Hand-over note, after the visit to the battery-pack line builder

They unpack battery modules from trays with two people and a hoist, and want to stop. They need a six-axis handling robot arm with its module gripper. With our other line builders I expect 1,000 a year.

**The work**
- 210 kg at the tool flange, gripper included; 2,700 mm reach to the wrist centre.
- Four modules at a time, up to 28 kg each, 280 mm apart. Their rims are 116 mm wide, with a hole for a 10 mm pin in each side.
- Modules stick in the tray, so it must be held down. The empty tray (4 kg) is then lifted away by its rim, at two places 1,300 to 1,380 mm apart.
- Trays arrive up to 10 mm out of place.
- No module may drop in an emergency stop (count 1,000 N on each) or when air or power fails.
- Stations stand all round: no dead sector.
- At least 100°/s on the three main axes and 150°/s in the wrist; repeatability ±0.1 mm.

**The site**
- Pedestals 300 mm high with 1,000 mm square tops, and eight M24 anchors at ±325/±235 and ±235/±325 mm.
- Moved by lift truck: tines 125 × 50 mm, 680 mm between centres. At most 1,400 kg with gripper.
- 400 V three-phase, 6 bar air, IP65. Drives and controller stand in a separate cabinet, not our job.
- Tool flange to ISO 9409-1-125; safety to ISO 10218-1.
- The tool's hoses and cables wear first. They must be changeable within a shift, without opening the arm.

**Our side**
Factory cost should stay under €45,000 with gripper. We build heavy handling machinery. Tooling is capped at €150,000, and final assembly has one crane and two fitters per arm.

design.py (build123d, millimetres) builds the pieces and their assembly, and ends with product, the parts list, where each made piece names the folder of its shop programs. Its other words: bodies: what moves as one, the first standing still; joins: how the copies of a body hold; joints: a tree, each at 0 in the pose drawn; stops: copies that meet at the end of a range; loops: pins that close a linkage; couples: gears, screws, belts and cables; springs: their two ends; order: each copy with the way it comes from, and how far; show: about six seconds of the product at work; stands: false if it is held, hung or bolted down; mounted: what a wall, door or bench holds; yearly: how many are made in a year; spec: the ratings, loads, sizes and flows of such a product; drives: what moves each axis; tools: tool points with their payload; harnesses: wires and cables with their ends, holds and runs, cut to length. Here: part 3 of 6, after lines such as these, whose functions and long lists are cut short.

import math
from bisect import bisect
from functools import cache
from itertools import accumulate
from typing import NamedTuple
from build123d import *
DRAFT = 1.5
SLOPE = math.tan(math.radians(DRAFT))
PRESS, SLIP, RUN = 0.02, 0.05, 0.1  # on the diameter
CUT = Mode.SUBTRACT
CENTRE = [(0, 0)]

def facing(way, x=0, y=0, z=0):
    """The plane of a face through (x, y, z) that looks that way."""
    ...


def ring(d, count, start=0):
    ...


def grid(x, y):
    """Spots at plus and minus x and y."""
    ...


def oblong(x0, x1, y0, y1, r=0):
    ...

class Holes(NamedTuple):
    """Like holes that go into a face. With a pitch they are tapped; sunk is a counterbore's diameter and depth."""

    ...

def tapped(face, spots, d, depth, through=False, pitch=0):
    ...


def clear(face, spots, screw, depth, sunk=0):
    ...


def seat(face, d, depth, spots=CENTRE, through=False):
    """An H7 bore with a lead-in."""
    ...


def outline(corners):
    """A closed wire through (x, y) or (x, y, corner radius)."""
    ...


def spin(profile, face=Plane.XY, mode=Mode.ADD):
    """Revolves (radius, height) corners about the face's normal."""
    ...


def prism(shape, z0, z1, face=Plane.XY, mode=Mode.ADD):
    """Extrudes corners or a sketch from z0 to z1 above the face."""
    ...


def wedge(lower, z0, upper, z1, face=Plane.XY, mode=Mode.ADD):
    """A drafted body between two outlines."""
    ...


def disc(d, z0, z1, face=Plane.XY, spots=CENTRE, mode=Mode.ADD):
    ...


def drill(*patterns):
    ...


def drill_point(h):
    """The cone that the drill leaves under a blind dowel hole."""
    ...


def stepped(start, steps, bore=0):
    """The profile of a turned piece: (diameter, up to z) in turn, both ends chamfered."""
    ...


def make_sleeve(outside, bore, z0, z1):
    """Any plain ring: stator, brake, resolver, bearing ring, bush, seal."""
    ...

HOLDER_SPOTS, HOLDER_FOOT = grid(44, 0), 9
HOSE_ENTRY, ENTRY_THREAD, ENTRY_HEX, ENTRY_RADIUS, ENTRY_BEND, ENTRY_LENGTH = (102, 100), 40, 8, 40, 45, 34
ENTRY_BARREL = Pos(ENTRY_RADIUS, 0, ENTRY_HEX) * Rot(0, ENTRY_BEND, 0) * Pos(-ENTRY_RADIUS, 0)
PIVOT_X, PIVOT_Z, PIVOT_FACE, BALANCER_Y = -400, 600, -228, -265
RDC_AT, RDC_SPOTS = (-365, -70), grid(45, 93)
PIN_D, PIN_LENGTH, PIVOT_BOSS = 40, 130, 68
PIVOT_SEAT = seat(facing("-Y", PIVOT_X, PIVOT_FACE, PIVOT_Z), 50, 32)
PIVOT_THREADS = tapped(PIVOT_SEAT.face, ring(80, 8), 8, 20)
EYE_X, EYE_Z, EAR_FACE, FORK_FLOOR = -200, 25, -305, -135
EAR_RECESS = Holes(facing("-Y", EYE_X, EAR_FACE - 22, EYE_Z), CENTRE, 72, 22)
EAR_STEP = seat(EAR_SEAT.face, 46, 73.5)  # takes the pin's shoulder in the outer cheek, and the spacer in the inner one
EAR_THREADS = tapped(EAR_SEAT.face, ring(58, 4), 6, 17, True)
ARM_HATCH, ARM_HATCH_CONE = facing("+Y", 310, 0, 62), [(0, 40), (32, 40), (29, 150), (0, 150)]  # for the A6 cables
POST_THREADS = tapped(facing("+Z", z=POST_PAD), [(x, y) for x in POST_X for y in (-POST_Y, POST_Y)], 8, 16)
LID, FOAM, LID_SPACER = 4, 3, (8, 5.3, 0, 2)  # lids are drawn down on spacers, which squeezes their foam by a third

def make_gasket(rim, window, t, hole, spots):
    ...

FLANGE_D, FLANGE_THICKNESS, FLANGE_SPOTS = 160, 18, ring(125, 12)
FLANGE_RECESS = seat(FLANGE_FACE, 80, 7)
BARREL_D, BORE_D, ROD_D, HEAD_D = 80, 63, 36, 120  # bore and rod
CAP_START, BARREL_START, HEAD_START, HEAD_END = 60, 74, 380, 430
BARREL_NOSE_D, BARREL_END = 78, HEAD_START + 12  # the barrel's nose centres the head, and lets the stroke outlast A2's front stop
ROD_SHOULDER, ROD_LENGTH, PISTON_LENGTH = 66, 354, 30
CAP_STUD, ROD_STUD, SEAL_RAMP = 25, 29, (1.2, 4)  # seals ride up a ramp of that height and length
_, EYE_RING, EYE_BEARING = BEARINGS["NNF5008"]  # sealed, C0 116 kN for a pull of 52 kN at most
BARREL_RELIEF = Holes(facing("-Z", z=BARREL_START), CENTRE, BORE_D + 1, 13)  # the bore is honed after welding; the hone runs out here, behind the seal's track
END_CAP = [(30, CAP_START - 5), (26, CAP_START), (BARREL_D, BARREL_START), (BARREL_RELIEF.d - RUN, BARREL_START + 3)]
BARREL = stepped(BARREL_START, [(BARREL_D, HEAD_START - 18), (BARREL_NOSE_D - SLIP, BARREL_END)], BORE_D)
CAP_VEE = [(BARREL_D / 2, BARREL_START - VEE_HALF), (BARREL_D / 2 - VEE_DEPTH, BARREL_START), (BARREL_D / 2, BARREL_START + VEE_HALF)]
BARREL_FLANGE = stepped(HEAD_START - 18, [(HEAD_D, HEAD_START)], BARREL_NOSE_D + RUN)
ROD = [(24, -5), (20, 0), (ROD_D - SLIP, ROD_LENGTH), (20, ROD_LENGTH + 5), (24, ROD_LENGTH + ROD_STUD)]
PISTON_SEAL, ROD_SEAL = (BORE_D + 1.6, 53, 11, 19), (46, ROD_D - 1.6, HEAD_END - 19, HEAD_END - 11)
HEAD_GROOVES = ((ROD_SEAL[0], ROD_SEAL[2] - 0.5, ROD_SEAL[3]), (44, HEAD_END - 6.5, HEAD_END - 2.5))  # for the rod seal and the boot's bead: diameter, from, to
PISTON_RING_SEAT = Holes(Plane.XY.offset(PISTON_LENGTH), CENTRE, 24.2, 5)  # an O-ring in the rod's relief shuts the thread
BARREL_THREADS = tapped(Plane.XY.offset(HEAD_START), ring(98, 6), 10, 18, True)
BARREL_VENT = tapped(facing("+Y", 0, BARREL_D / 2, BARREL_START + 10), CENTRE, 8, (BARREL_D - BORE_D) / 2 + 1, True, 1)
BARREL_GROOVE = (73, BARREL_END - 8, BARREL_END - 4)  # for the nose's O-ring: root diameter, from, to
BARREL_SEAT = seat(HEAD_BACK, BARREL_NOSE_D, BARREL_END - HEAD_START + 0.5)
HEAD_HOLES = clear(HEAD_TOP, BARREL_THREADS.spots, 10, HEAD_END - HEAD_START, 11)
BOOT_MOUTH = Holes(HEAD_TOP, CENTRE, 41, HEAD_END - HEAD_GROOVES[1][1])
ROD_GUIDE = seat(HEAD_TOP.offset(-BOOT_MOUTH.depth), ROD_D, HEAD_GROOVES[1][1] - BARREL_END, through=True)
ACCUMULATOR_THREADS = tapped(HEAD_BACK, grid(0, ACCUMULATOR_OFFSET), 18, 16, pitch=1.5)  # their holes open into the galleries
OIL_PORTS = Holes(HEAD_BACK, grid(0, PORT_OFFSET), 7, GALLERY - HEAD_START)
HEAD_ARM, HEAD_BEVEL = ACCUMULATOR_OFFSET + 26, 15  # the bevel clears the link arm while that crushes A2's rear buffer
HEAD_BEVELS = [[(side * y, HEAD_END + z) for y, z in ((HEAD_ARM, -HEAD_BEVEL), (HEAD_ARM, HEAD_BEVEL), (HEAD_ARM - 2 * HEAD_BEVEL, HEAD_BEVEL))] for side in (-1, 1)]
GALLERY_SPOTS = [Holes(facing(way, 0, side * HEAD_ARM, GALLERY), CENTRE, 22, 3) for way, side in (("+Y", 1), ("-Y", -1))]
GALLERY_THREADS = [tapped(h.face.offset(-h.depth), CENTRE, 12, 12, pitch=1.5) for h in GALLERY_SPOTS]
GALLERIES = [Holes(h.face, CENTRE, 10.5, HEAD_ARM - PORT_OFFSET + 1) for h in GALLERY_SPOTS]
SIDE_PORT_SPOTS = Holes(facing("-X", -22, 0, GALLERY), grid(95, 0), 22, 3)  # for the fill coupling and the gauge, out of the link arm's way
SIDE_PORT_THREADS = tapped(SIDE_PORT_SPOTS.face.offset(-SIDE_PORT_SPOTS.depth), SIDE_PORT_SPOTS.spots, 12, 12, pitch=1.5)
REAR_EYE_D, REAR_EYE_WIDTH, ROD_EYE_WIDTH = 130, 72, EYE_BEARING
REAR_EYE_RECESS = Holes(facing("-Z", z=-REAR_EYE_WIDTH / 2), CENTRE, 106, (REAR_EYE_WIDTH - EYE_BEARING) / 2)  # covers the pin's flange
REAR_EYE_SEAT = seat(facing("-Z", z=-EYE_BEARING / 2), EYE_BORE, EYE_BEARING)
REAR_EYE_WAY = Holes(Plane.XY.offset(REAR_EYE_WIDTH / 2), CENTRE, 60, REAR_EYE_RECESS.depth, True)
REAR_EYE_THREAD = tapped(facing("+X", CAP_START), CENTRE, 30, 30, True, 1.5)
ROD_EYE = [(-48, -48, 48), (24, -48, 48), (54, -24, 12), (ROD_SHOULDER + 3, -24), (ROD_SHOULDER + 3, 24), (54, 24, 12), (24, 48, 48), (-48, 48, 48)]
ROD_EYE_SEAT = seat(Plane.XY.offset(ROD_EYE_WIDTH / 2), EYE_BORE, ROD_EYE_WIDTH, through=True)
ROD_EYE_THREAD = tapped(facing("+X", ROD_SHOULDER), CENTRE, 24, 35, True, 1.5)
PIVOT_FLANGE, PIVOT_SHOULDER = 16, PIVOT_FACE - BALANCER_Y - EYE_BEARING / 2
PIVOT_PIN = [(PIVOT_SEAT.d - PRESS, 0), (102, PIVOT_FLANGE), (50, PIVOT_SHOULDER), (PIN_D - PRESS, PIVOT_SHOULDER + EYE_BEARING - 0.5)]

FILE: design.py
PIVOT_HOLES = clear(Plane.XY.offset(PIVOT_FLANGE), PIVOT_THREADS.spots, 8, PIVOT_FLANGE, 8)
PIN_THREADS = tapped(Plane.XY.offset(PIVOT_PIN[-1][1]), grid(0, 9), 10, 20)
# The eye bearing's inner ring lies between the front pin's shoulder and a spacer, which backs it while the pin is pressed in
EYE_PLAY = 0.5
EYE_SHOULDER = BALANCER_Y - EAR_FACE - EYE_BEARING / 2 - EYE_PLAY
EYE_PIN = [(PIN_D + PRESS / 2, -EYE_SHOULDER), (EAR_STEP.d + PRESS / 2, 0), (EAR_RECESS.d - 2, 6)]
EYE_SPACER = stepped(0, [(EAR_STEP.d - 2 * RUN, EAR_STEP.depth - EYE_SHOULDER - EYE_BEARING - 2 * EYE_PLAY)], PIN_D + RUN)
PULLER_THREAD = tapped(Plane.XY.offset(EYE_PIN[-1][1]), CENTRE, 12, 20, pitch=1.5)  # draws the pin for service; a screw plug keeps it clean
EYE_PIN_VENT = Holes(PULLER_THREAD.face, CENTRE, 8, PIN_LENGTH + EYE_PIN[-1][1] - 2, True)
EYE_PIN_HOLES = clear(Plane.XY.offset(EYE_PIN[-1][1]), EAR_THREADS.spots, 6, EYE_PIN[-1][1])
END_PLATE = 23
END_PLATE_PROFILE = stepped(0, [(50, REAR_EYE_WAY.depth + 1), (70, END_PLATE)])  # clamps the bearing's inner ring, and its rim keeps the eye on
END_PLATE_HOLES = clear(Plane.XY.offset(END_PLATE), PIN_THREADS.spots, PIN_THREADS.d, END_PLATE)


@cache
def make_end_cap():
    with BuildPart() as cap:
        spin(stepped(CAP_START - CAP_STUD, END_CAP))
        spin(CAP_VEE, mode=CUT)
    return cap.part


@cache
def make_barrel():
    root, z0, z1 = BARREL_GROOVE
    with BuildPart() as barrel:
        spin(BARREL)
        spin(CAP_VEE, mode=CUT)
        spin(oblong(root / 2, BARREL_D, z0, z1), mode=CUT)
        drill(BARREL_VENT, BARREL_RELIEF)
        spin([(0, 0), (BORE_D / 2 + SEAL_RAMP[0], 0), (BORE_D / 2, -SEAL_RAMP[1]), (0, -SEAL_RAMP[1])], Plane.XY.offset(BARREL_END), CUT)
    return barrel.part


@cache
def make_barrel_flange():
    with BuildPart() as flange:
        spin(BARREL_FLANGE)
        drill(BARREL_THREADS)
    return flange.part

def head_outline():
    with BuildSketch() as head:
        Circle(HEAD_D / 2)
        Rectangle(44, 2 * HEAD_ARM)
        fillet(head.vertices().filter_by(lambda v: abs(abs(v.X) - 22) < 0.01 and abs(v.Y) < HEAD_D / 2), 14)
    return head.sketch.face()


@cache
def make_cylinder_head():
    with BuildPart() as head:
        extrude(Pos(0, 0, HEAD_START) * head_outline(), HEAD_END - HEAD_START, taper=DRAFT)
        for bevel in HEAD_BEVELS:
            prism(bevel, -HEAD_D, HEAD_D, facing("+X"), CUT)
        for groove in HEAD_GROOVES:
            disc(*groove, mode=CUT)
        drill(HEAD_HOLES, BOOT_MOUTH, ROD_GUIDE, BARREL_SEAT, ACCUMULATOR_THREADS, OIL_PORTS)
        drill(*GALLERY_SPOTS, *GALLERY_THREADS, *GALLERIES, SIDE_PORT_SPOTS, SIDE_PORT_THREADS)
    return head.part


def rod_profile(d):
    """The rod with a shank of that diameter, and the ramp for its seal."""
    corners = stepped(-ROD_STUD, [*ROD[:2], (d, ROD_LENGTH), *ROD[3:]])
    k = corners.index((d / 2, ROD_LENGTH))
    return [*corners[:k], (d / 2, ROD_LENGTH - SEAL_RAMP[1]), (d / 2 - SEAL_RAMP[0], ROD_LENGTH), *corners[k + 1:]]


@cache
def make_piston_rod():
    with BuildPart() as rod:
        spin(rod_profile(ROD[2][0]))
    return rod.part


@cache
def make_piston():
    _, root, z0, z1 = PISTON_SEAL
    with BuildPart() as piston:
        spin(stepped(0, [(BORE_D - RUN, PISTON_LENGTH)], 24))
        spin(oblong(root / 2, BORE_D, z0 - RUN, z1 + RUN), mode=CUT)
        drill(PISTON_RING_SEAT)
    return piston.part


@cache
def make_rear_eye():
    with BuildPart() as eye:
        spin(stepped(-REAR_EYE_WIDTH / 2, [(REAR_EYE_D, REAR_EYE_WIDTH / 2)]))
        prism(oblong(CAP_START, REAR_EYE_D, -50, 50), -50, 50, mode=CUT)
        drill(REAR_EYE_RECESS, REAR_EYE_SEAT, REAR_EYE_WAY, REAR_EYE_THREAD)
    return eye.part


@cache
def make_rod_eye():
    with BuildPart() as eye:
        extrude(Face(outline(ROD_EYE)), ROD_EYE_WIDTH / 2, both=True, taper=DRAFT)
        prism(oblong(-30, 30, -30, 30), 0, 10, ROD_EYE_THREAD.face, CUT)
        drill(ROD_EYE_SEAT, ROD_EYE_THREAD)
    return eye.part


@cache
def make_pivot_pin():
    with BuildPart() as pin:
        spin(stepped(2 - PIVOT_SEAT.depth, PIVOT_PIN))
        drill(PIVOT_HOLES, PIN_THREADS)
    return pin.part


@cache
def make_eye_pin():
    with BuildPart() as pin:
        spin(stepped(2 - PIN_LENGTH, EYE_PIN))
        drill(EYE_PIN_HOLES, PULLER_THREAD, EYE_PIN_VENT)
    return pin.part


@cache
def make_eye_spacer():
    with BuildPart() as spacer:
        spin(EYE_SPACER)
    return spacer.part


@cache
def make_end_plate():
    with BuildPart() as plate:
        spin(END_PLATE_PROFILE)
        drill(END_PLATE_HOLES)
    return plate.part


@cache
def make_accumulator():
    with BuildPart() as vessel:
        spin([(0, -11), (9, -11), (9, 0), (16, 0), (16, 22), (70, 22, 53), (70, 176, 56), (13, 176), (13, 188), (0, 188)])
        prism(ring(40, 6), 2, 18)
        spin([(68, 94), (72.5, 98, 3), (68, 102)])  # girth weld
        spin([(0, -11), (4, -11), (4, 32), (58, 32, 50), (58, 151, 48), (0, 151)], mode=CUT)  # 0.95 litres
    return vessel.part


@cache
def make_rod_boot():
    """Its bead snaps into the head, and its lip wipes the rod."""
    folds, r = [corner for z in (0, 9, 18) for corner in ((27, z), (35, z + 4.5, 2))], ROD_D / 2
    (bead, z0, z1), neck = HEAD_GROOVES[1], BOOT_MOUTH.d / 2
    with BuildPart() as boot:
        spin([(r + 0.5, z0 - HEAD_END), (bead / 2, z0 - HEAD_END), (bead / 2, z1 - HEAD_END), (neck, z1 - HEAD_END), (neck, 0), *folds,
              (27, 27), (r - 0.2, 28), (r - 0.2, 25), (24, 24), (24, 3), (r + 0.5, 3)])
    return boot.part


@cache
def make_fill_coupling():
    with BuildPart() as coupling:
        spin(stepped(-8, [(12, 0), (16, 24)]))
        prism(ring(19.6, 6), 0, 8)
    return coupling.part


@cache
def make_rupture_disc():
    """Its cap breaks the jet."""
    with BuildPart() as plug:
        spin(stepped(-8, [(12, 0), (17, 6), (20, 16)]))
        disc(3, -11, 11, facing("+X", z=11), mode=CUT)
    return plug.part


@cache
def make_pressure_gauge():
    with BuildPart() as gauge:
        spin([(0, -8), (6, -8), (6, 0), (8, 0), (8, 12), (25, 12, 3), (25, 34, 1), (22, 34), (22, 32), (0, 32)])
        prism(ring(19.6, 6), 0, 8)
        for angle in range(-45, 226, 27):
            prism(oblong(16, 20, -0.4, 0.4), 31.7, 32, Plane.XY.rotated((0, 0, angle)), CUT)
        prism([(-4, -1), (15, 0), (-4, 1)], 32, 32.5, Plane.XY.rotated((0, 0, 135)))  # hand
    return gauge.part


@cache
def make_breather():
    """Its head is a sintered filter, through which the room behind the piston breathes."""
    with BuildPart() as breather:
        spin(stepped(-5, [(BARREL_VENT.d, 0), (9, 26), (16, 38)]))
        prism(ring(12.7, 6), 0, 6)
        disc(5, -5, 35, mode=CUT)
    return breather.part


# ================================================================ resolver box
RDC_HALF, RDC_HEIGHT, RDC_WALL, RDC_FLOOR, BOARD_HEIGHT, BOARD = (75, 112), 96, 5, 8, 16, 1.6
BONDED_SEAL = (10, 6.7, 0, 1)  # under the screws that pass through the floor
BOARD_HALF, BOARD_SPOTS = (50, 78), [*grid(44, 70), *grid(44, 0)]
LID_THREADS = tapped(Plane.XY.offset(RDC_HEIGHT), grid(RDC_HALF[0] - 9, RDC_HALF[1] - 9), 5, 13)
LID_HOLES = clear(Plane.XY.offset(LID), LID_THREADS.spots, 5, LID)
BOARD_THREADS = tapped(Plane.XY.offset(BOARD_HEIGHT), BOARD_SPOTS, 3, 8)
RDC_HOLES = clear(Plane.XY.offset(RDC_FLOOR + 1), RDC_SPOTS, 6, RDC_FLOOR + 1, 2)
GLAND_THREAD = tapped(facing("+Y", 0, RDC_HALF[1] - 1, 70), CENTRE, 25, 7, True, 1.5)
GLAND_SPOT = Holes(GLAND_THREAD.face.offset(2), CENTRE, 36, 2)


def rdc_outline(less=0):
    x, y = (half - less for half in RDC_HALF)
    return oblong(-x, x, -y, y, 8)


def rdc_room(less=0, boss=11):
    x, y = (half - RDC_WALL - less for half in RDC_HALF)
    return [(sx * u, sy * v, 4) for sx, sy in ((1, 1), (-1, 1), (-1, -1), (1, -1)) for u, v in ((x, y - boss), (x - boss, y - boss), (x - boss, y))[::sx * sy]]


@cache
def resolver_box_skin():
    lean = RDC_HEIGHT * SLOPE
    with BuildPart() as box:
        wedge(rdc_outline(lean), 0, rdc_outline(), RDC_HEIGHT)
        wedge(rdc_room(lean), RDC_FLOOR, rdc_room(), RDC_HEIGHT, mode=CUT)
        with Locations(Plane.XY.offset(RDC_FLOOR)), Locations(*BOARD_SPOTS):
            Cone(5, 4, BOARD_HEIGHT - RDC_FLOOR, align=(Align.CENTER, Align.CENTER, Align.MIN))
    return box.part


@cache
def make_resolver_box():
    with BuildPart() as box:
        add(resolver_box_skin())
        drill(LID_THREADS, BOARD_THREADS, RDC_HOLES, GLAND_SPOT, GLAND_THREAD)
    return box.part


@cache
def make_box_lid():
    with BuildPart() as lid:
        prism(rdc_outline(), 0, LID)
        drill(LID_HOLES)
    return lid.part


def make_lid_gasket():
    return make_gasket(rdc_outline(), rdc_room(0.5), FOAM, LID_SPACER[0], LID_THREADS.spots)


@cache
def make_resolver_board():
    x, y = BOARD_HALF
    with BuildPart() as board:
        prism(oblong(-x, x, -y, y), 0, BOARD)
        disc(3.2, 0, BOARD, spots=BOARD_SPOTS, mode=CUT)
    return board.part


@cache
def make_gland():
    with BuildPart() as gland:
        spin([(0, -8), (12.5, -8), (12.5, 0), (15, 0), (15, 28, 5), (0, 28)])
        prism(ring(35, 6), 0, 5)
        disc(18, -8, 28, mode=CUT)
    return gland.part


# ================================================================ bent brackets
class Angle(NamedTuple):
    """The foot lies on z = 0 and runs toward -y; the leg rises from the bend. Both outlines start at the bend."""

    t: float
    foot: list
    leg: list
    foot_spots: list
    leg_spots: list
    screw: int
    window: tuple = ()  # in the leg: diameter, distance

    @property
    def radius(self):
        return 1.5 * self.t

    @property
    def back(self):
        """The leg's outer face."""
        return Plane((0, self.radius + self.t, self.radius + self.t), x_dir=(-1, 0, 0), z_dir=(0, 1, 0))

    @property
    def foot_holes(self):
        return clear(Plane.XY.offset(self.t), self.foot_spots, self.screw, self.t)

    @property
    def leg_holes(self):
        return clear(self.back, self.leg_spots, self.screw, self.t)


def tab(half, length, r=8):
    return [(-half, 0), (half, 0), (half, length, r), (-half, length, r)][::1 if length > 0 else -1]


SHELF_HOLDERS = ((-15, 196), (85, 123))  # the dress pack's, the cable set's
DECK_HOLDER, LIGHT_AT, CAMERA_AT, CAMERA_SPOTS, ISLAND_AT = 308, 66, 85, grid(30, 0), 178
DECK_BRACKET = Angle(6, tab(56, -43), tab(56, DECK_HOLDER + 18), grid(22, -29)[::2], [(x, DECK_HOLDER) for x, _ in HOLDER_SPOTS], 8)  # it turns 4 clear of the tube's cap
SHELF = Angle(5, tab(42, -72), [(-42, 0), (42, 0), (42, 62, 12), (104, 62, 10), (104, 184, 10), (42, 184, 12), (8, 256, 10), (-42, 256, 10)], grid(26, -54)[::2],
              [(x, s + u) for x, s in SHELF_HOLDERS for u, _ in HOLDER_SPOTS], 8)
CAMERA_BRACKET = Angle(4, tab(40, -100), [(-40, 0), (40, 0), (40, 16, 6), (62, 44, 10), (62, 108, 20), (-62, 108, 20), (-62, 44, 10), (-40, 16, 6)],
                       [(x, -CAMERA_AT) for x, _ in CAMERA_SPOTS], [(-48, LIGHT_AT), (48, LIGHT_AT)], 6, (60, LIGHT_AT))
STOP_BRACKET = Angle(6, tab(30, -40), tab(30, 80), grid(18, -22)[::2], [], 6, (20.4, 57))
VALVE_BRACKET = Angle(6, tab(50, -60), tab(50, 214), grid(32, -40)[::2], [(x, ISLAND_AT + y) for x, y in grid(32, 22)], 6)


def make_angle(a):
    half = max(x for x, *_ in a.foot)
    with BuildPart() as bracket:
        prism(a.foot, 0, a.t)
        revolve(Plane.XZ * Face(outline(oblong(-half, half, 0, a.t))), Axis((0, 0, a.radius + a.t), (1, 0, 0)), 90)
        prism(a.leg, -a.t, 0, a.back)
        if a.window:
            disc(a.window[0], -a.t, 0, a.back, [(0, a.window[1])], CUT)
        drill(a.foot_holes, a.leg_holes)
    return bracket.part


# ================================================================ dress pack
class Holder(NamedTuple):
    bore: float
    height: float
    swivel: float = 0  # how far the head is turned on its foot
    tilt: float = 0  # and tilted in its fork
    aside: float = 0
    half: float = 28

    @property
    def head(self):
        return Pos(self.aside, 0, self.height) * Rot(0, 0, self.swivel) * Rot(self.tilt, 0, 0)


HOSE, TRUNK, LOOM = Holder(48, 45), Holder(40, 58), Holder(32, 34)
SHELF_HOSE, ELBOW_HOSE = HOSE._replace(tilt=18), HOSE._replace(tilt=-15)
SCOOP_LOOM, ELBOW_LOOM = Holder(LOOM.bore, 48, -25, 40, half=16), Holder(LOOM.bore, 100, 0, 98, HOLDER_SPOTS[1][0], 16)
HOLDERS = {HOSE: "Hose holder", TRUNK: "Trunk holder", LOOM: "Loom holder", SHELF_HOSE: "Shelf hose holder", ELBOW_HOSE: "Elbow hose holder",
           SCOOP_LOOM: "Scoop loom holder", ELBOW_LOOM: "Elbow loom holder"}
RETRACTOR_X, RETRACTOR_HALF, RETRACTOR_PLATE, POST_LENGTH = (-115, 395), 55, 10, 36
BLOCK, BLOCK_LOW, BLOCK_HEIGHT, BLOCK_R, HOSE_HEIGHT, HOOD = 20, -13, 104, 30, 54, 2
BLOCK_OUTLINE = [(-RETRACTOR_HALF, BLOCK_LOW), (RETRACTOR_HALF, BLOCK_LOW), (RETRACTOR_HALF, BLOCK_HEIGHT, BLOCK_R), (-RETRACTOR_HALF, BLOCK_HEIGHT, BLOCK_R)]
GUIDE_D, GUIDE_WALL, GUIDE_INSET, HOSE_WAY = 90, 3, 6, 65
GUIDE_ROOM = RETRACTOR_X[1] - RETRACTOR_X[0] - 2 * (BLOCK - GUIDE_INSET)
SLIDER_LENGTH, SLIDER_STROKE = 60, 300
SPRING_D, SPRING_WIRE, SPRING_FITTED = 76, 4.5, GUIDE_ROOM - SLIDER_LENGTH
SKIRT_END, SKIRT_BORE = GUIDE_ROOM - SLIDER_STROKE, SPRING_D + 3  # the slider's skirt guides the spring, which swells as it closes, and ends the stroke
SLIDER = stepped(0, [(GUIDE_D - 2 * GUIDE_WALL - 0.5, SKIRT_END)], HOSE.bore + 2)
HOSE_RING = 15
SLIDER_RECESS = Holes(facing("-Z"), CENTRE, 74, (SLIDER_LENGTH + HOSE_RING) / 2)
SLIDER_THREADS = tapped(SLIDER_RECESS.face.offset(-SLIDER_RECESS.depth), ring(62, 4, 45), 5, 12)
POST = stepped(0, [(25, POST_LENGTH)], 9)
POST_HOLES = clear(Plane.XY.offset(RETRACTOR_PLATE), POST_THREADS.spots, 8, RETRACTOR_PLATE)
BLOCK_HOLES = clear(Plane.XY.offset(BLOCK), [(x, -RETRACTOR_PLATE / 2) for x in (-20, 20)], 5, BLOCK)
PLATE_ENDS = (RETRACTOR_X[0] + BLOCK, RETRACTOR_X[1] - BLOCK)
PLATE_THREADS = [tapped(facing(way, x, 0, RETRACTOR_PLATE / 2), [(u, 0) for u, _ in BLOCK_HOLES.spots], 5, 12) for way, x in zip(("-X", "+X"), PLATE_ENDS)]
GUIDE_RECESS = Holes(Plane.XY.offset(BLOCK), [(0, HOSE_HEIGHT)], GUIDE_D + 0.4, GUIDE_INSET)
HOOD_THREADS = [tapped(facing(way, side * RETRACTOR_HALF, 0, 7), [(28, 0), (60, 0)], 5, 10) for way, side in (("+X", 1), ("-X", -1))]
COLLAR, COLLAR_D, COLLAR_LUG, COLLAR_EAR, SLIT = 15, 190, 140, 115, 3
HOSE_ROD_D, HOSE_ROD_ENDS, TANG = 25, (88, 374), 15  # the rod's flat tang lies under the collar's lug
TANG_END = COLLAR_LUG + 2
COLLAR_THREADS = tapped(facing("-Z"), [(100, 0), (128, 0)], 8, COLLAR, True)
TANG_HOLES = clear(facing("-Y", y=-TANG / 2), [(0, x) for x, _ in COLLAR_THREADS.spots], 8, TANG)
COLLAR_HOLE = clear(facing("+Y", -103, 18, COLLAR / 2), CENTRE, 8, 18)
COLLAR_CLAMP_THREAD = tapped(facing("+Y", -103, -SLIT / 2, COLLAR / 2), CENTRE, 8, 18 - SLIT / 2, True)
HOSE_ROD = stepped(HOSE_ROD_ENDS[0], [(HOSE_ROD_D, HOSE_ROD_ENDS[1])])
ROD_ANGLE, BALL_AT, BALL_OFFSET, BALL_TILT = 42, 228, 46, 40


@cache
def make_holder(h):
    """A hinged conduit holder; the conduit runs along y."""
    axis, foot = Plane(h.head * facing("+Y").location), Plane(Pos(h.aside, 0) * Rot(0, 0, h.swivel))
    r, half = h.bore / 2, h.half
    with BuildPart() as holder:
        prism(oblong(-54, 54, -15, 15, 8), 0, HOLDER_FOOT)
        if h.tilt:
            disc(h.bore + 26, 0, HOLDER_FOOT, foot)
            for x, _ in grid(r + 7, 0):
                prism(oblong(x - 3.5, x + 3.5, -9, 9, 2), HOLDER_FOOT, h.height + 6, foot)
        else:
            prism(oblong(-r + 4, r - 4, -15, 15, 3), HOLDER_FOOT, h.height)
        spin([(0, -half), (r + 8, -half, 2), (r + 8, 9 - half), (r + 5, 9 - half), (r + 5, half - 9), (r + 8, half - 9), (r + 8, half, 2), (0, half)], axis)
        spin([(0, -half), (r + 3, -half), (r, 6 - half), (r, half - 6), (r + 3, half), (0, half)], axis, CUT)
        drill(clear(Plane.XY.offset(HOLDER_FOOT), HOLDER_SPOTS, 8, HOLDER_FOOT))
    return holder.part


@cache
def make_hose_fitting():
    """Its barrel grips the conduit's end."""
    with BuildPart() as fitting:
        spin(stepped(-14, [(ENTRY_THREAD, 1)]))
        prism(ring(62, 6, 30), 0, ENTRY_HEX)
        disc(32, -14, ENTRY_HEX, mode=CUT)
        revolve(Plane.XY.offset(ENTRY_HEX) * Face(Wire.make_circle(23), [Wire.make_circle(16)]), Axis((ENTRY_RADIUS, 0, ENTRY_HEX), (0, 1, 0)), ENTRY_BEND)
        spin(stepped(0, [(56, ENTRY_LENGTH)], 32), Plane(ENTRY_BARREL))
        disc(HOSE.bore, 4, ENTRY_LENGTH, Plane(ENTRY_BARREL), mode=CUT)
    return fitting.part


@cache
def make_ball_holder():
    """Clamps on a rod along z; the conduit runs along y."""
    with BuildPart() as holder:
        spin([(0, -42), (36, -42), (60, 0, 60), (36, 42), (0, 42)], facing("+Y", BALL_OFFSET))
        prism(oblong(-34, 14, -22, 22, 8), -24, 24)
        disc(12, -27, 27, facing("+Y", BALL_OFFSET), ring(92, 6, 30))  # the screws that join its two shells
        disc(110, -5, 5, facing("+Y", BALL_OFFSET))
        disc(HOSE.bore, -42, 42, facing("+Y", BALL_OFFSET), mode=CUT)
        disc(HOSE_ROD_D, -60, 60, mode=CUT)
        prism(oblong(-40, 0, -1, 1), -30, 30, mode=CUT)
    return holder.part


@cache
def make_post():
    with BuildPart() as post:
        spin(POST)
    return post.part


@cache
def make_retractor_plate():
    with BuildPart() as plate:
        prism(oblong(*PLATE_ENDS, -RETRACTOR_HALF + 0.5, RETRACTOR_HALF - 0.5, 3), 0, RETRACTOR_PLATE)
        drill(POST_HOLES, *PLATE_THREADS)
    return plate.part


@cache
def make_end_block():
    with BuildPart() as block:
        prism(BLOCK_OUTLINE, 0, BLOCK)
        disc(HOSE_WAY, 0, BLOCK, spots=GUIDE_RECESS.spots, mode=CUT)
        drill(GUIDE_RECESS, BLOCK_HOLES, *HOOD_THREADS)
    return block.part


def make_guide_tube():
    return make_sleeve(GUIDE_D, GUIDE_D - 2 * GUIDE_WALL, RUN, GUIDE_ROOM - RUN)


GROMMET_BEND, GROMMET_WALL = -45, (103, 120)
GROMMET_BORES = {"motor": (10, (-6, 0)), "resolver": (5.4, (8, 0))}  # each closes on its cable


@cache
def make_grommet():
    """Its two lips follow the arm's wall."""
    along, (inner, outer) = facing("+X", 0, GROMMET_BEND), GROMMET_WALL
    with BuildPart() as grommet:
        disc(68, 60, 130)
        spin(oblong(inner, outer, -50, 50), along, CUT)
        spin([(r and r + 0.3, z) for r, z in ARM_HATCH_CONE])
        spin(oblong(inner - 3, outer + 3, -50, 50), along, Mode.INTERSECT)
        for d, spot in GROMMET_BORES.values():
            disc(d, 60, 130, spots=[spot], mode=CUT)
    return grommet.part


@cache
def make_hose_guide():
    """Six barbed fingers catch behind the end block."""
    r, bore, web = HOSE_WAY / 2 - 0.15, HOSE.bore / 2 + 6, BLOCK - GUIDE_INSET + 0.3
    with BuildPart() as guide:
        spin([(r, web), (r + 0.9, web), (r - 0.6, web + 4), (r - 2, web + 4), (r - 2, 3), (bore, 0), (bore, -18, 16), (bore + 19, -18, 2), (bore + 19, 0), (r, 0)])
        for angle in (0, 60, 120):
            prism(oblong(-HOSE_WAY, HOSE_WAY, -1, 1), 1, web + 4, Plane.XY.rotated((0, 0, angle)), CUT)
    return guide.part


@cache
def make_hose_ring():
    """Two halves with ribs that key into the conduit's corrugations, drawn as one plain ring."""
    with BuildPart() as hose_ring:
        spin(stepped(0, [(SLIDER_RECESS.d - 0.4, HOSE_RING)], HOSE.bore))
        drill(clear(Plane.XY.offset(HOSE_RING), SLIDER_THREADS.spots, 5, HOSE_RING))
    return hose_ring.part


@cache
def make_hose_slider():
    with BuildPart() as slider:
        spin(SLIDER)
        disc(SKIRT_BORE, SLIDER_LENGTH, SKIRT_END, mode=CUT)
        drill(SLIDER_RECESS, SLIDER_THREADS)
    return slider.part


HOOD_LENGTH = RETRACTOR_X[1] - RETRACTOR_X[0]
HOOD_SPOTS = [(y, z) for y, _ in HOOD_THREADS[0].spots for z in (7, HOOD_LENGTH - 7)]


@cache
def make_retractor_hood():
    a, b, low = RETRACTOR_HALF, RETRACTOR_HALF + HOOD, BLOCK_LOW
    with BuildPart() as hood:
        prism([(a, low), (b, low), (b, BLOCK_HEIGHT + HOOD, BLOCK_R + HOOD), (-b, BLOCK_HEIGHT + HOOD, BLOCK_R + HOOD), (-b, low),
               (-a, low), (-a, BLOCK_HEIGHT, BLOCK_R), (a, BLOCK_HEIGHT, BLOCK_R)], -3, HOOD_LENGTH + 3)
        drill(clear(facing("+X", b), HOOD_SPOTS, 5, 2 * b))
    return hood.part


@cache
def make_flange_collar():
    with BuildPart() as collar:
        disc(COLLAR_D, 0, COLLAR)
        prism(oblong(-COLLAR_EAR, COLLAR_LUG, -18, 18, 3), 0, COLLAR)
        disc(FLANGE_D, 0, COLLAR, mode=CUT)
        prism(oblong(-130, 0, -SLIT / 2, SLIT / 2), 0, COLLAR, mode=CUT)
        drill(COLLAR_THREADS, COLLAR_HOLE, COLLAR_CLAMP_THREAD)
    return collar.part


@cache
def make_hose_rod():
    with BuildPart() as rod:
        spin(HOSE_ROD)
        for side in (-1, 1):
            prism(oblong(-HOSE_ROD_D, HOSE_ROD_D, side * TANG / 2, side * HOSE_ROD_D), 0, TANG_END, mode=CUT)
        drill(TANG_HOLES)
    return rod.part


# ================================================================ gripper: the tool flange at the origin, the rail along y
# Four clamps each take a module of up to 28 kg by a rim 116 wide, and four pushers hold the tray down while the modules are drawn out
# A pin in each jaw enters a hole in the rim, and each clamp locks when shut: 1,500 N, against 330 N at A1's top speed and 1,000 N in an emergency stop.
# Modules are carried level. With all four on, the wrist's rated torque allows 45 degrees of tilt for good, and the rest only in passing.
# The rail sets two outriggers to the width of the empty tray; their slides reach out, and the end clamps take it by its rim
ADAPTER_D, ADAPTER_PLATE, ADAPTER_LENGTH, ADAPTER_TUBE, ADAPTER_WALL = 150, 18, 250, 95, 10  # a stress range of 28 MPa at the welds
# The frame is a box round the rail: a top plate, a sub-plate, three cheeks in front and a beam behind.
SADDLE, FRAME_PLATE, FRAME_GAP = 20, 15, 60
FRAME_TOP = -ADAPTER_LENGTH - SADDLE
FRAME_FLOOR = FRAME_TOP - FRAME_PLATE - FRAME_GAP
FRAME_HALF, FRAME_FRONT, FRAME_SPINE, FRAME_ARM = 540, 72, -56, 80
BEAM_SECTION, BEAM_HALF, BEAM_X = (60, FRAME_GAP, 10), 610, -150
FRAME_CHEEK, FRAME_CHEEK_Y = (20, 160), (-435, 0, 435)
STATION = 280  # from one module to the next
CROSS_Y, PUSH_X, CROSS_PLATE, PUSH_STROKE = (-258, 258), 210, 15, 100
FRAME_ARM_Y = (CROSS_Y[0], 0, CROSS_Y[1])
CLAMP_Y, CLAMP_STROKE = [k * STATION / 2 for k in (-3, -1, 1, 3)], 12
CAMERA_OFFSET, CAMERA_HEIGHT, ISLAND_Y = 38, 35, -490
CAMERA_Y = (FRAME_CHEEK_Y[0] - CAMERA_OFFSET, FRAME_CHEEK_Y[1] + CAMERA_OFFSET)
OUTRIGGER_Y, CARRIAGE_STROKE, REACH_STROKE, END_STROKE = 700, 60, 100, 10

ADAPTER_FLANGE = stepped(0, [(ADAPTER_D, ADAPTER_PLATE), (FLANGE_RECESS.d - SLIP, ADAPTER_PLATE + 5)], 68)
ADAPTER_SPIGOT, ADAPTER_BEVEL = 85, 9  # each end of the tube is bevelled for its weld, down to a spigot that centres it
ADAPTER_RECESS = Holes(facing("-Z"), CENTRE, ADAPTER_SPIGOT + 0.4, 4)
ADAPTER_HOLES = clear(facing("-Z"), FLANGE_SPOTS[1:], 10, ADAPTER_PLATE)
ADAPTER_PIN_SEAT = seat(Plane.XY.offset(ADAPTER_PLATE), 10 + SLIP, 11, FLANGE_SPOTS[:1])  # blind, so that the dowel can't drop out
SADDLE_TOP = Plane.XY.offset(SADDLE)
SADDLE_BOLT_HOLES = clear(facing("-Z"), FLANGE_SPOTS[1::2], 10, SADDLE, 10.5)
SADDLE_PILOT = seat(SADDLE_TOP, FLANGE_RECESS.d, SADDLE, through=True)
SADDLE_PIN_SEAT = seat(SADDLE_TOP, 10, SADDLE, FLANGE_SPOTS[:1], True)
SADDLE_PINS = grid(0, 130)  # two dowels in the top plate: one enters a hole, the other a slot
SADDLE_FRAME_SEAT = seat(facing("-Z"), 8, SADDLE, SADDLE_PINS[:1], True)
SADDLE_SLOT, SADDLE_SLOT_DEPTH = (-4, 4, SADDLE_PINS[1][1] - 7, SADDLE_PINS[1][1] + 7, 4), 11
SADDLE_HOLES = clear(SADDLE_TOP, [*grid(35, 100), *grid(35, 160)], 8, SADDLE)
CROSS_HOLES = clear(Plane.XY.offset(CROSS_PLATE), grid(35, 25), 8, CROSS_PLATE)
PUSH_THREADS = tapped(facing("-Z"), grid(28, 28), 8, 18, True)
PUSH_HOLES = clear(CROSS_HOLES.face, [(x + u, v) for x, _ in grid(PUSH_X, 0) for u, v in PUSH_THREADS.spots], 8, CROSS_PLATE)
CROSS_TIE_THREADS = tapped(CROSS_HOLES.face, grid(97, 0), 5, CROSS_PLATE, True)
TIE_FOOT, TIE_HEIGHT, TIE_AT, STUB = 3, 10, -13, 10
TIP_THREAD = tapped(Plane.XY, CENTRE, 10, 23)
TIP = stepped(-100, [(22, 0)])

FRAME_BACK, FRAME_ARM_SPOTS = BEAM_X - 20, [(BEAM_X, v) for _, v in grid(0, 24)]
FRAME_OUTLINE = [(FRAME_SPINE, FRAME_HALF, 6), (FRAME_FRONT, FRAME_HALF, 6), (FRAME_FRONT, -FRAME_HALF, 6), (FRAME_SPINE, -FRAME_HALF, 6),
                 *((x, y + side * FRAME_ARM / 2, r) for y in FRAME_ARM_Y for x, side, r in ((FRAME_SPINE, -1, 16), (FRAME_BACK, -1, 6), (FRAME_BACK, 1, 6), (FRAME_SPINE, 1, 16)))]
PLATE_TOP, FRAME_CHEEK_X, FRAME_CHEEK_SPOTS = Plane.XY.offset(FRAME_PLATE), FRAME_FRONT - FRAME_CHEEK[0] / 2, grid(0, 48)
FRAME_CHEEK_HOLES = clear(Plane.XY.offset(FRAME_GAP), FRAME_CHEEK_SPOTS, 8, FRAME_GAP)
FRAME_CHEEK_THREADS = tapped(facing("+X", FRAME_CHEEK[0] / 2, 0, CAMERA_HEIGHT), [(side * CAMERA_OFFSET + u, 0) for side in (-1, 1) for u, _ in CAMERA_SPOTS], 6, FRAME_CHEEK[0], True)
CAMERA_THREADS = FRAME_CHEEK_THREADS._replace(face=facing("+X", FRAME_FRONT, 0, FRAME_FLOOR + CAMERA_HEIGHT), spots=[(y + u, 0) for y in CAMERA_Y for u, _ in CAMERA_SPOTS])
BEAM_SPOTS = [(x, y + v) for y in FRAME_ARM_Y for x, v in FRAME_ARM_SPOTS]
BEAM_THREADS = [tapped(face, BEAM_SPOTS, 8, BEAM_SECTION[2], True) for face in (facing("-Z"), Plane.XY.offset(FRAME_GAP))]
TOP_SADDLE_THREADS = tapped(PLATE_TOP, SADDLE_HOLES.spots, 8, FRAME_PLATE, True)
TOP_CROSS_THREADS = tapped(PLATE_TOP, [(u, y + v) for y in CROSS_Y for u, v in CROSS_HOLES.spots], 8, FRAME_PLATE, True)
TOP_CHEEK_THREADS = tapped(PLATE_TOP, [(FRAME_CHEEK_X, y + v) for y in FRAME_CHEEK_Y for _, v in FRAME_CHEEK_SPOTS], 8, FRAME_PLATE, True)
TOP_VALVE_THREADS = tapped(PLATE_TOP, [(0, ISLAND_Y + u) for u, _ in VALVE_BRACKET.foot_spots], 6, FRAME_PLATE, True)
TOP_SADDLE_SEATS = seat(PLATE_TOP, 8, FRAME_PLATE, SADDLE_PINS, True)
BEAM_HOLES = clear(PLATE_TOP, BEAM_SPOTS, 8, FRAME_PLATE)
TOP_PLATE_HOLES = (TOP_SADDLE_THREADS, TOP_CROSS_THREADS, TOP_CHEEK_THREADS, TOP_VALVE_THREADS, TOP_SADDLE_SEATS, BEAM_HOLES)

# The linear unit stands on z = 0: a left-hand and right-hand screw Tr12x3 moves its two carriages toward each other, and locks itself.
RAIL_HALF, RAIL_SIDE, RAIL_BASE, RAIL_COVER, RAIL_END = 705, 50, 12, (38, 33, 50), 20  # the cover: half width, from, to
RAIL_GUIDE, RAIL_GUIDE_X = (4.5, 7.5, RAIL_BASE, 18, 24), 26
SPINDLE_D, SPINDLE_LEAD, SPINDLE_AXIS = 12, 3, facing("+Y", z=23)
CARRIAGE_ENDS, CARRIAGE_TOP = (OUTRIGGER_Y - RAIL_HALF, 75), 83
RAIL_THREADS = tapped(facing("-Z"), [(x, y) for y in (-480, *FRAME_ARM_Y, 480) for x, _ in grid(42, 0)], 6, RAIL_BASE, True)
CARRIAGE_THREADS = tapped(Plane.XY.offset(CARRIAGE_TOP), [(x, 36 + y) for x, y in grid(30, 24)], 6, 14)
RAIL_MOTOR_SOCKET = facing("-Y", -95, 750, 40)

CLAMP_BODY, CLAMP_HALF, CLAMP_SLIDE, RACK_Z, LOCK_HALF = (35, 80, 75), 100, 44, -112, 14  # the body: half width, half length, height
CLAMP_GUIDE = (11, 16, CLAMP_BODY[2], 83, 92)
CLAMP_HOLES = clear(facing("-Z", z=-CLAMP_BODY[2]), grid(28, 30), 6, CLAMP_BODY[2], 17)
SUB_CLAMP_THREADS = tapped(facing("-Z"), [(u, y + v) for y in CLAMP_Y for u, v in CLAMP_HOLES.spots], 6, FRAME_PLATE, True)
SUB_CLAMP_SEATS = seat(facing("-Z"), 6, FRAME_PLATE, [(0, y) for y in CLAMP_Y], True)  # a dowel centres each clamp
SUB_STOP_THREADS = tapped(facing("-Z", y=FRAME_HALF - 16), [(u, 0) for u, _ in STOP_BRACKET.foot_spots], 6, FRAME_PLATE, True)
SUB_CHEEK_HOLES = clear(facing("-Z"), TOP_CHEEK_THREADS.spots, 8, FRAME_PLATE)
FRAME_WASHER = (16, 8.4, 0, 1.6)
SUB_RAIL_HOLES = Holes(facing("-Z"), RAIL_THREADS.spots, 7, FRAME_PLATE, True)  # ISO 273 coarse, for the long pattern of a bought unit
SUB_PLATE_HOLES = (SUB_CLAMP_THREADS, SUB_CLAMP_SEATS, SUB_STOP_THREADS, SUB_CHEEK_HOLES, SUB_RAIL_HOLES, BEAM_HOLES._replace(face=facing("-Z")))

FINGER_SECTION, FINGER_ENDS, FINGER_SPOTS, JAW = (35, 15), (-118, 18), grid(10, 0), 25
CLAMP_THREADS = tapped(facing("+Y", 0, CLAMP_HALF, RACK_Z), FINGER_SPOTS, 6, 17)
LOCK_FORCE = 1500  # a lock's hold; it bends a finger with 160 MPa through the screw holes, a third of its yield
JAW_OUTLINE = [(0, -32), (40, -32, 3), (40, -15, 2), (31, -14, 1), (31, 8, 1), (40, 9, 2), (40, 32, 3), (0, 32)]  # the lips open to 120, the grooves close to 114

JAW_DROP, JAW_PIN = 86, -3
JAW_THREADS = tapped(facing("-X", z=JAW / 2), grid(22, 0), 6, 17)
JAW_PIN_HOLE = Holes(facing("-X", 0, JAW_PIN, JAW / 2), CENTRE, 10.2, 32, True)
FINGER_PIN_SEAT = seat(facing("-Z", y=JAW_PIN - JAW_DROP), 10, FINGER_SECTION[1], through=True)
FINGER_HOLES = clear(Plane.XY.offset(FINGER_SECTION[1]), [*FINGER_SPOTS, *((0, u - JAW_DROP) for u, _ in JAW_THREADS.spots)], 6, FINGER_SECTION[1])

# An outrigger: carriage plate, windowed bracket, slide unit and end clamp.
CARRIAGE_PLATE, WINDOW_BRACKET, WINDOW_HALF, WINDOW_HEIGHT = 15, (-160, 48), 38, 50
BRACKET_WINDOW = (-144, 20, 17, 42, 6.5)  # from and to along x and z, corner radius
CARRIAGE_PLATE_OUTLINE = oblong(-56, 56, -WINDOW_HALF, CARRIAGE_ENDS[1], 4)
CARRIAGE_PLATE_HOLES = clear(Plane.XY.offset(CARRIAGE_PLATE), CARRIAGE_THREADS.spots, 6, CARRIAGE_PLATE, 7)
CARRIAGE_PLATE_THREADS = tapped(CARRIAGE_PLATE_HOLES.face, grid(36, 28), 6, CARRIAGE_PLATE, True)
BRACKET_HOLES = clear(Plane.XY.offset(WINDOW_HEIGHT), CARRIAGE_PLATE_THREADS.spots, 6, WINDOW_HEIGHT, WINDOW_HEIGHT - BRACKET_WINDOW[2] + 1)
REACH_BODY, REACH_HALF, REACH_HEIGHT, REACH_YOKE = (-360, 45), 30, 70, (2, 15)  # the yoke's faces, from the body's end
REACH_AXIS = facing("-X", REACH_BODY[0], 0, REACH_HEIGHT / 2)
REACH_HOLES = clear(Plane.XY.offset(REACH_HEIGHT), [(x, side * y) for x, y in ((-152, 20), (34, 12)) for side in (-1, 1)], 6, REACH_HEIGHT, 12)
BRACKET_THREADS = tapped(BRACKET_HOLES.face, REACH_HOLES.spots, 6, 14)
REACH_PORTS = [tapped(facing(way, -110, side * REACH_HALF, REACH_HEIGHT / 2), CENTRE, 5, 19, True) for way, side in (("+Y", 1), ("-Y", -1))]  # the unused one is plugged
END_BODY, END_SLIDE = (26, 66, 50), (66 + END_STROKE + 1, 85)  # half width, half length, depth; the faces of a slide's plate
END_AXIS = facing("+Y", z=END_BODY[2] / 2)
END_HOLES = clear(Plane.XY.offset(END_BODY[2]), grid(18, 22), 6, END_BODY[2], 22)
YOKE_THREADS = tapped(REACH_AXIS.offset(REACH_YOKE[1]), END_HOLES.spots, 6, REACH_YOKE[1] - REACH_YOKE[0], True)
END_PORT = tapped(facing("+X", END_BODY[0], 0, 14), CENTRE, 5, 20, True)
END_THREADS = tapped(END_AXIS.offset(END_SLIDE[1]), [(-10, -1), (10, -1)], 6, END_SLIDE[1] - END_SLIDE[0], True)
END_JAW, END_JAW_HEIGHT, END_JAW_GROOVE = 44, 70, (8, 4)
END_JAW_OUTLINE = [(-22, 0), (22, 0), (26, 8), *((28 + 3 * k, 8 + 3 * (k % 2)) for k in range(5)), (43, 8, 1), (43, 54, 4), (27, END_JAW_HEIGHT, 4), (-22, END_JAW_HEIGHT, 3)]  # with a toothed nose
END_JAW_SIDES = [facing(way, side * END_JAW / 2) for way, side in (("+X", 1), ("-X", -1))]
END_JAW_HOLES = clear(Plane.XY.offset(END_JAW_HEIGHT), [(u, -v) for u, v in END_THREADS.spots], 6, END_JAW_HEIGHT, 8)


def box_tube(section, z0, z1, face):
    w, h, wall = section
    prism(oblong(-w / 2, w / 2, -h / 2, h / 2, 2), z0, z1, face)
    prism(oblong(wall - w / 2, w / 2 - wall, wall - h / 2, h / 2 - wall), z0, z1, face, CUT)


@cache
def make_adapter_flange():
    with BuildPart() as flange:
        spin(ADAPTER_FLANGE)
        drill(ADAPTER_RECESS, ADAPTER_HOLES, ADAPTER_PIN_SEAT)
        drill_point(ADAPTER_PIN_SEAT)
    return flange.part


ADAPTER_INSET, ADAPTER_BORE = ADAPTER_PLATE - ADAPTER_RECESS.depth, ADAPTER_TUBE - 2 * ADAPTER_WALL
ADAPTER_END = [(ADAPTER_BORE / 2, ADAPTER_INSET), (ADAPTER_SPIGOT / 2, ADAPTER_INSET), (ADAPTER_SPIGOT / 2, ADAPTER_PLATE), (ADAPTER_TUBE / 2, ADAPTER_PLATE + ADAPTER_BEVEL)]
ADAPTER_PROFILE = [*((r, z - ADAPTER_LENGTH) for r, z in ADAPTER_END), *((r, -z) for r, z in reversed(ADAPTER_END))]


@cache
def make_adapter_tube():
    with BuildPart() as tube:
        spin(ADAPTER_PROFILE)
    return tube.part


@cache
def make_saddle_plate():
    with BuildPart() as saddle:
        prism([(-55, -180, 8), (55, -180, 8), (74, -50, 30), (74, 50, 30), (55, 180, 8), (-55, 180, 8), (-74, 50, 30), (-74, -50, 30)], 0, SADDLE)
        prism(oblong(*SADDLE_SLOT), -SADDLE_SLOT_DEPTH, 0, SADDLE_FRAME_SEAT.face, CUT)
        drill(SADDLE_PILOT, SADDLE_PIN_SEAT, SADDLE_FRAME_SEAT, SADDLE_BOLT_HOLES, SADDLE_HOLES)
    return saddle.part


def make_frame_plate(holes):
    with BuildPart() as plate:
        prism(FRAME_OUTLINE, 0, FRAME_PLATE)
        drill(*holes)
    return plate.part


@cache
def make_frame_cheek():
    t, length = FRAME_CHEEK
    with BuildPart() as cheek:
        prism(oblong(-t / 2, t / 2, -length / 2, length / 2), 0, FRAME_GAP)
        drill(FRAME_CHEEK_HOLES, FRAME_CHEEK_THREADS)
    return cheek.part


@cache
def make_gripper_beam():
    with BuildPart() as beam:
        box_tube(BEAM_SECTION, -BEAM_HALF, BEAM_HALF, facing("+Y", BEAM_X, 0, FRAME_GAP / 2))
        drill(*BEAM_THREADS)
    return beam.part


@cache
def make_beam_plug():
    """Its ribs are drawn free; they fold in the tube."""
    w, h, wall = BEAM_SECTION
    with BuildPart() as plug:
        prism(oblong(-w / 2, w / 2, -h / 2, h / 2, 2), 0, 5)
        box_tube((w - 2 * wall - 4, h - 2 * wall - 4, 3), -20, 0, Plane.XY)
        for z in (-17, -12, -7):
            box_tube((w - 2 * wall + 1, h - 2 * wall + 1, 4), z, z + 1.5, Plane.XY)
    return plug.part


@cache
def make_cross_plate():
    with BuildPart() as plate:
        prism(oblong(-PUSH_X - 44, PUSH_X + 44, -50, 50, 6), 0, CROSS_PLATE)
        disc(28, 0, CROSS_PLATE, spots=grid(PUSH_X, 0), mode=CUT)
        disc(18, 0, CROSS_PLATE, spots=FRAME_ARM_SPOTS, mode=CUT)  # room for the heads of the beam's screws
        drill(CROSS_HOLES, PUSH_HOLES, CROSS_TIE_THREADS)
    return plate.part


def tee(section, x=0, play=0):
    """A guide's section from its half neck, half head, and the heights of its root, shoulder and top."""
    neck, head, root, shoulder, top = section
    side = [(neck + play, root), (neck + play, shoulder - play), (head + play, shoulder - play), (head + play, top + play)]
    return [*((x + u, v) for u, v in side), *((x - u, v) for u, v in reversed(side))]


@cache
def make_rail():
    inner = OUTRIGGER_Y - CARRIAGE_ENDS[1] - CARRIAGE_STROKE
    with BuildPart() as rail:
        prism(oblong(-RAIL_SIDE, RAIL_SIDE, 0, RAIL_BASE, 1), -RAIL_HALF, RAIL_HALF, Plane.XZ)
        for x, y in grid(42, inner - 5):  # the carriages' inner stops
            prism(oblong(x - 5, x + 5, y - 5, y + 5), RAIL_BASE, RAIL_BASE + 12)
        drill(RAIL_THREADS)
    return rail.part


@cache
def make_rail_guide():
    with BuildPart() as guide:
        prism(tee(RAIL_GUIDE), -RAIL_HALF, RAIL_HALF, Plane.XZ)
    return guide.part


@cache
def make_rail_cover():
    half, low, high = RAIL_COVER
    with BuildPart() as cover:
        prism([(half, low), (half, high, 4), (-half, high, 4), (-half, low), (2 - half, low), (2 - half, high - 2, 2), (half - 2, high - 2, 2), (half - 2, low)], -RAIL_HALF, RAIL_HALF, Plane.XZ)
    return cover.part


@cache
def make_rail_end():
    """Holds the screw's bearing; a notch leads the grease gun to the carriage."""
    with BuildPart() as block:
        prism(oblong(-60, 60, 0, FRAME_GAP, 2), RAIL_HALF, RAIL_HALF + RAIL_END, Plane.XZ)
        prism(oblong(-11, 11, FRAME_GAP - 20, FRAME_GAP + 20, 10), RAIL_HALF, RAIL_HALF + RAIL_END, Plane.XZ, CUT)
        disc(SPINDLE_D + SLIP, -RAIL_HALF - 14, -RAIL_HALF, SPINDLE_AXIS, mode=CUT)
    return block.part


@cache
def make_lead_screw():
    with BuildPart() as spindle:
        spin(stepped(RUN - RAIL_HALF - 14, [(SPINDLE_D, RAIL_HALF + 14 - RUN)]), SPINDLE_AXIS)
    return spindle.part


@cache
def make_rail_drive():
    """Bearing and belt case, with the motor folded back beside it and its controller on top."""
    start, motor_x = RAIL_HALF + RAIL_END, RAIL_MOTOR_SOCKET.origin.X
    with BuildPart() as drive:
        prism(oblong(-56, 56, start, start + 30), 2, FRAME_GAP - 2)
        prism(oblong(-60, 60, start + 20, 885, 3), 0, 98)
        prism(oblong(motor_x - 36, 66, 0, 102, 8), -930, -880, Plane.XZ)
        prism(oblong(-30, 30, -30, 30, 6), -135, 0, RAIL_MOTOR_SOCKET)
        disc(12, 0, STUB, RAIL_MOTOR_SOCKET)
        disc(14, 98, 108, spots=[(x, 820 + y) for x, y in grid(42, 45)])
        prism(oblong(-56, 56, 760, 880, 4), 108, 146)
    return drive.part


@cache
def make_carriage():
    half, low, high = RAIL_COVER
    with BuildPart() as carriage:
        prism(oblong(1 - RAIL_SIDE, RAIL_SIDE - 1, *CARRIAGE_ENDS), RAIL_BASE + 2, CARRIAGE_TOP)
        for way_through in (oblong(-half - 1, half + 1, low - 1, high + 1), *(tee(RAIL_GUIDE, x, SLIP) for x, _ in grid(RAIL_GUIDE_X, 0))):
            prism(way_through, -CARRIAGE_ENDS[1], -CARRIAGE_ENDS[0], Plane.XZ, CUT)
        disc(SPINDLE_D + SLIP, *CARRIAGE_ENDS, SPINDLE_AXIS, mode=CUT)
        drill(CARRIAGE_THREADS)
    return carriage.part


@cache
def make_carriage_plate():
    with BuildPart() as plate:
        prism(CARRIAGE_PLATE_OUTLINE, 0, CARRIAGE_PLATE)
        drill(CARRIAGE_PLATE_HOLES, CARRIAGE_PLATE_THREADS)
    return plate.part


@cache
def make_window_bracket():
    with BuildPart() as bracket:
        prism(oblong(*WINDOW_BRACKET, -WINDOW_HALF, WINDOW_HALF), 0, WINDOW_HEIGHT)
        prism(oblong(*BRACKET_WINDOW), -WINDOW_HALF, WINDOW_HALF, Plane.XZ, CUT)
        drill(BRACKET_HOLES, BRACKET_THREADS)
    return bracket.part


REACH_RODS, REACH_BORE, REACH_PISTON = grid(0, 22), 25, (-200, -180)  # the spring's room lies ahead of the piston


@cache
def make_slide_unit():
    back, front = REACH_BODY
    with BuildPart() as unit:
        prism(oblong(-REACH_HALF, REACH_HALF, -REACH_HEIGHT / 2, REACH_HEIGHT / 2, 2), back - front, 0, REACH_AXIS)
        disc(REACH_BORE, REACH_PISTON[0], REACH_PISTON[1] + REACH_STROKE, REACH_AXIS, mode=CUT)
        disc(REACH_BORE - 2, REACH_PISTON[0] - 14, REACH_PISTON[0], REACH_AXIS, mode=CUT)
        disc(12 + SLIP, REACH_PISTON[0] - 2, 0, REACH_AXIS, [*CENTRE, *REACH_RODS], CUT)
        disc(22, back - front, back - front + 2, REACH_AXIS, mode=CUT)
        for side in (-1, 1):  # sensor slots, and holes for mounting it on its side
            flank = sorted((side * REACH_HALF, side * (REACH_HALF - 4)))
            for z, to, holes in ((52, -65, (-50, -28, -6, 16)), (14, -115, (-15, 5))):
                prism(oblong(back, to, z - 3, z + 3), *flank, Plane.XZ, CUT)
                disc(6, *flank, Plane.XZ, [(x, z) for x in holes], CUT)
        drill(REACH_HOLES, *REACH_PORTS)
    return unit.part


@cache
def make_slide_yoke():
    with BuildPart() as yoke:
        prism(oblong(1 - REACH_HALF, REACH_HALF - 1, 1 - REACH_HEIGHT / 2, REACH_HEIGHT / 2 - 1, 2), *REACH_YOKE, REACH_AXIS)
        disc(12, REACH_PISTON[0], REACH_YOKE[0], REACH_AXIS, [*CENTRE, *REACH_RODS])
        disc(REACH_BORE - SLIP, *REACH_PISTON, REACH_AXIS)
        drill(YOKE_THREADS)
    return yoke.part


END_RODS, END_PISTON = [(0, 11), (0, -14)], (30, 42)  # piston rod and guide rod


@cache
def make_end_clamp():
    half, length, depth = END_BODY
    with BuildPart() as body:
        prism(oblong(-half, half, -depth / 2, depth / 2, 2), -length, length, END_AXIS)
        disc(14, -END_PISTON[0], END_PISTON[0], END_AXIS, END_RODS[:1], CUT)  # the racks' room
        for side in (-1, 1):
            disc(16, *sorted((side * (END_PISTON[0] - END_STROKE), side * END_PISTON[1])), END_AXIS, END_RODS[:1], CUT)
            disc(10 + SLIP, *sorted((side * (END_PISTON[0] - END_STROKE - 1), side * length)), END_AXIS, END_RODS, CUT)
            disc(6, *sorted((side * half, side * (half - 6))), facing("+X", z=depth / 2), [*grid(52, 14), *grid(36, 0), (0, 14)], CUT)  # holes for mounting it on its side
        disc(6, 0, 4, spots=grid(16, 52), mode=CUT)
        drill(END_HOLES, END_PORT)
    return body.part


@cache
def make_end_slide():
    with BuildPart() as slide:
        prism(oblong(-END_JAW / 2, END_JAW / 2, -22, 22, 2), *END_SLIDE, END_AXIS)
        disc(10, END_PISTON[0], END_SLIDE[0], END_AXIS, END_RODS)
        disc(16 - SLIP, *END_PISTON, END_AXIS, END_RODS[:1])
        disc(6, -8, END_PISTON[0], END_AXIS, [(3.5, END_RODS[0][1])])  # rack
        drill(END_THREADS)
    return slide.part


@cache
def make_end_jaw():
    width, depth = END_JAW_GROOVE
    with BuildPart() as jaw:
        prism(END_JAW_OUTLINE, -END_JAW / 2, END_JAW / 2, facing("+X"))
        for side in END_JAW_SIDES:
            prism(oblong(-width / 2, width / 2, -END_JAW_HEIGHT, END_JAW_HEIGHT), -depth, 0, side, CUT)
        drill(END_JAW_HOLES)
    return jaw.part


@cache
def make_air_fitting():
    with BuildPart() as fitting:
        spin(stepped(-4, [(5, 0), (11, FITTING)], 2.5))
        prism(ring(14, 6), 0, 5)
        disc(2.5, 0, 5, mode=CUT)
    return fitting.part


PUSH_LENGTH, FITTING = 165, 16


@cache
def make_push_cylinder():
    side = [(38, -38, 8), (38, -16), (34, -16), (34, -10), (38, -10), (38, 10), (34, 10), (34, 16), (38, 16)]
    with BuildPart() as cylinder:
        prism([(x * c - y * s, x * s + y * c, *r) for c, s in ((1, 0), (0, 1), (-1, 0), (0, -1)) for x, y, *r in side], 0, PUSH_LENGTH)
        disc(14, PUSH_LENGTH, PUSH_LENGTH + FITTING)  # push-in fitting
        disc(63, 25, 45 + PUSH_STROKE, mode=CUT)
        disc(16 + SLIP, 0, 25, mode=CUT)
        disc(4, 100, PUSH_LENGTH + FITTING, mode=CUT)
        drill(PUSH_THREADS)
    return cylinder.part


PUSH_ROD_END = -210


@cache
def make_push_rod():
    with BuildPart() as rod:
        spin(stepped(PUSH_ROD_END - 20, [(10, PUSH_ROD_END), (16, 25 + PUSH_STROKE), (63 - SLIP, 45 + PUSH_STROKE)]))
    return rod.part


@cache
def make_push_tip():
    with BuildPart() as tip:
        spin(TIP)
        drill(TIP_THREAD)
    return tip.part


RACK_AXIS, RACK_X, RACK, RACK_STOP = facing("+Y", z=RACK_Z), 6.4, 12, 2.5
LOCK_THREAD = tapped(facing("-Z", z=-CLAMP_GUIDE[-1]), CENTRE, 12, 14)
CLAMP_PORT, LOCK_PORT = (facing("-X", -CLAMP_BODY[0], y, -55) for y in (-12, 12))
CLAMP_SWITCH_THREAD = tapped(facing("-X", -CLAMP_BODY[0], 0, -36), CENTRE, 8, 12, True, 1)
CLAMP_PIN_SEAT = seat(Plane.XY, 6, 11)


@cache
def make_clamp_body():
    half, length, height = CLAMP_BODY
    with BuildPart() as body:
        prism(oblong(-half, half, 0, height, 4), -length, length, facing("+Y"))
        prism(tee(CLAMP_GUIDE), -CLAMP_HALF, CLAMP_HALF, facing("+Y"))
        spin(stepped(-length - 8, [(46, length + 8)]), facing("+Y", z=-36))  # spring caps
        disc(40, 10 - length, length - 10, facing("+Y", z=-36), mode=CUT)
        for z in (20, 50):  # sensor slots
            prism(oblong(half - 3, half, z, z + 5), -length, length, facing("+Y"), CUT)
        for port, d in ((CLAMP_PORT, 13), (LOCK_PORT, 10)):  # push-in fittings
            disc(d, 0, FITTING, port)
            disc(d - 8, -3, FITTING, port, mode=CUT)
        drill(CLAMP_HOLES, CLAMP_SWITCH_THREAD, CLAMP_PIN_SEAT, LOCK_THREAD)
    return body.part
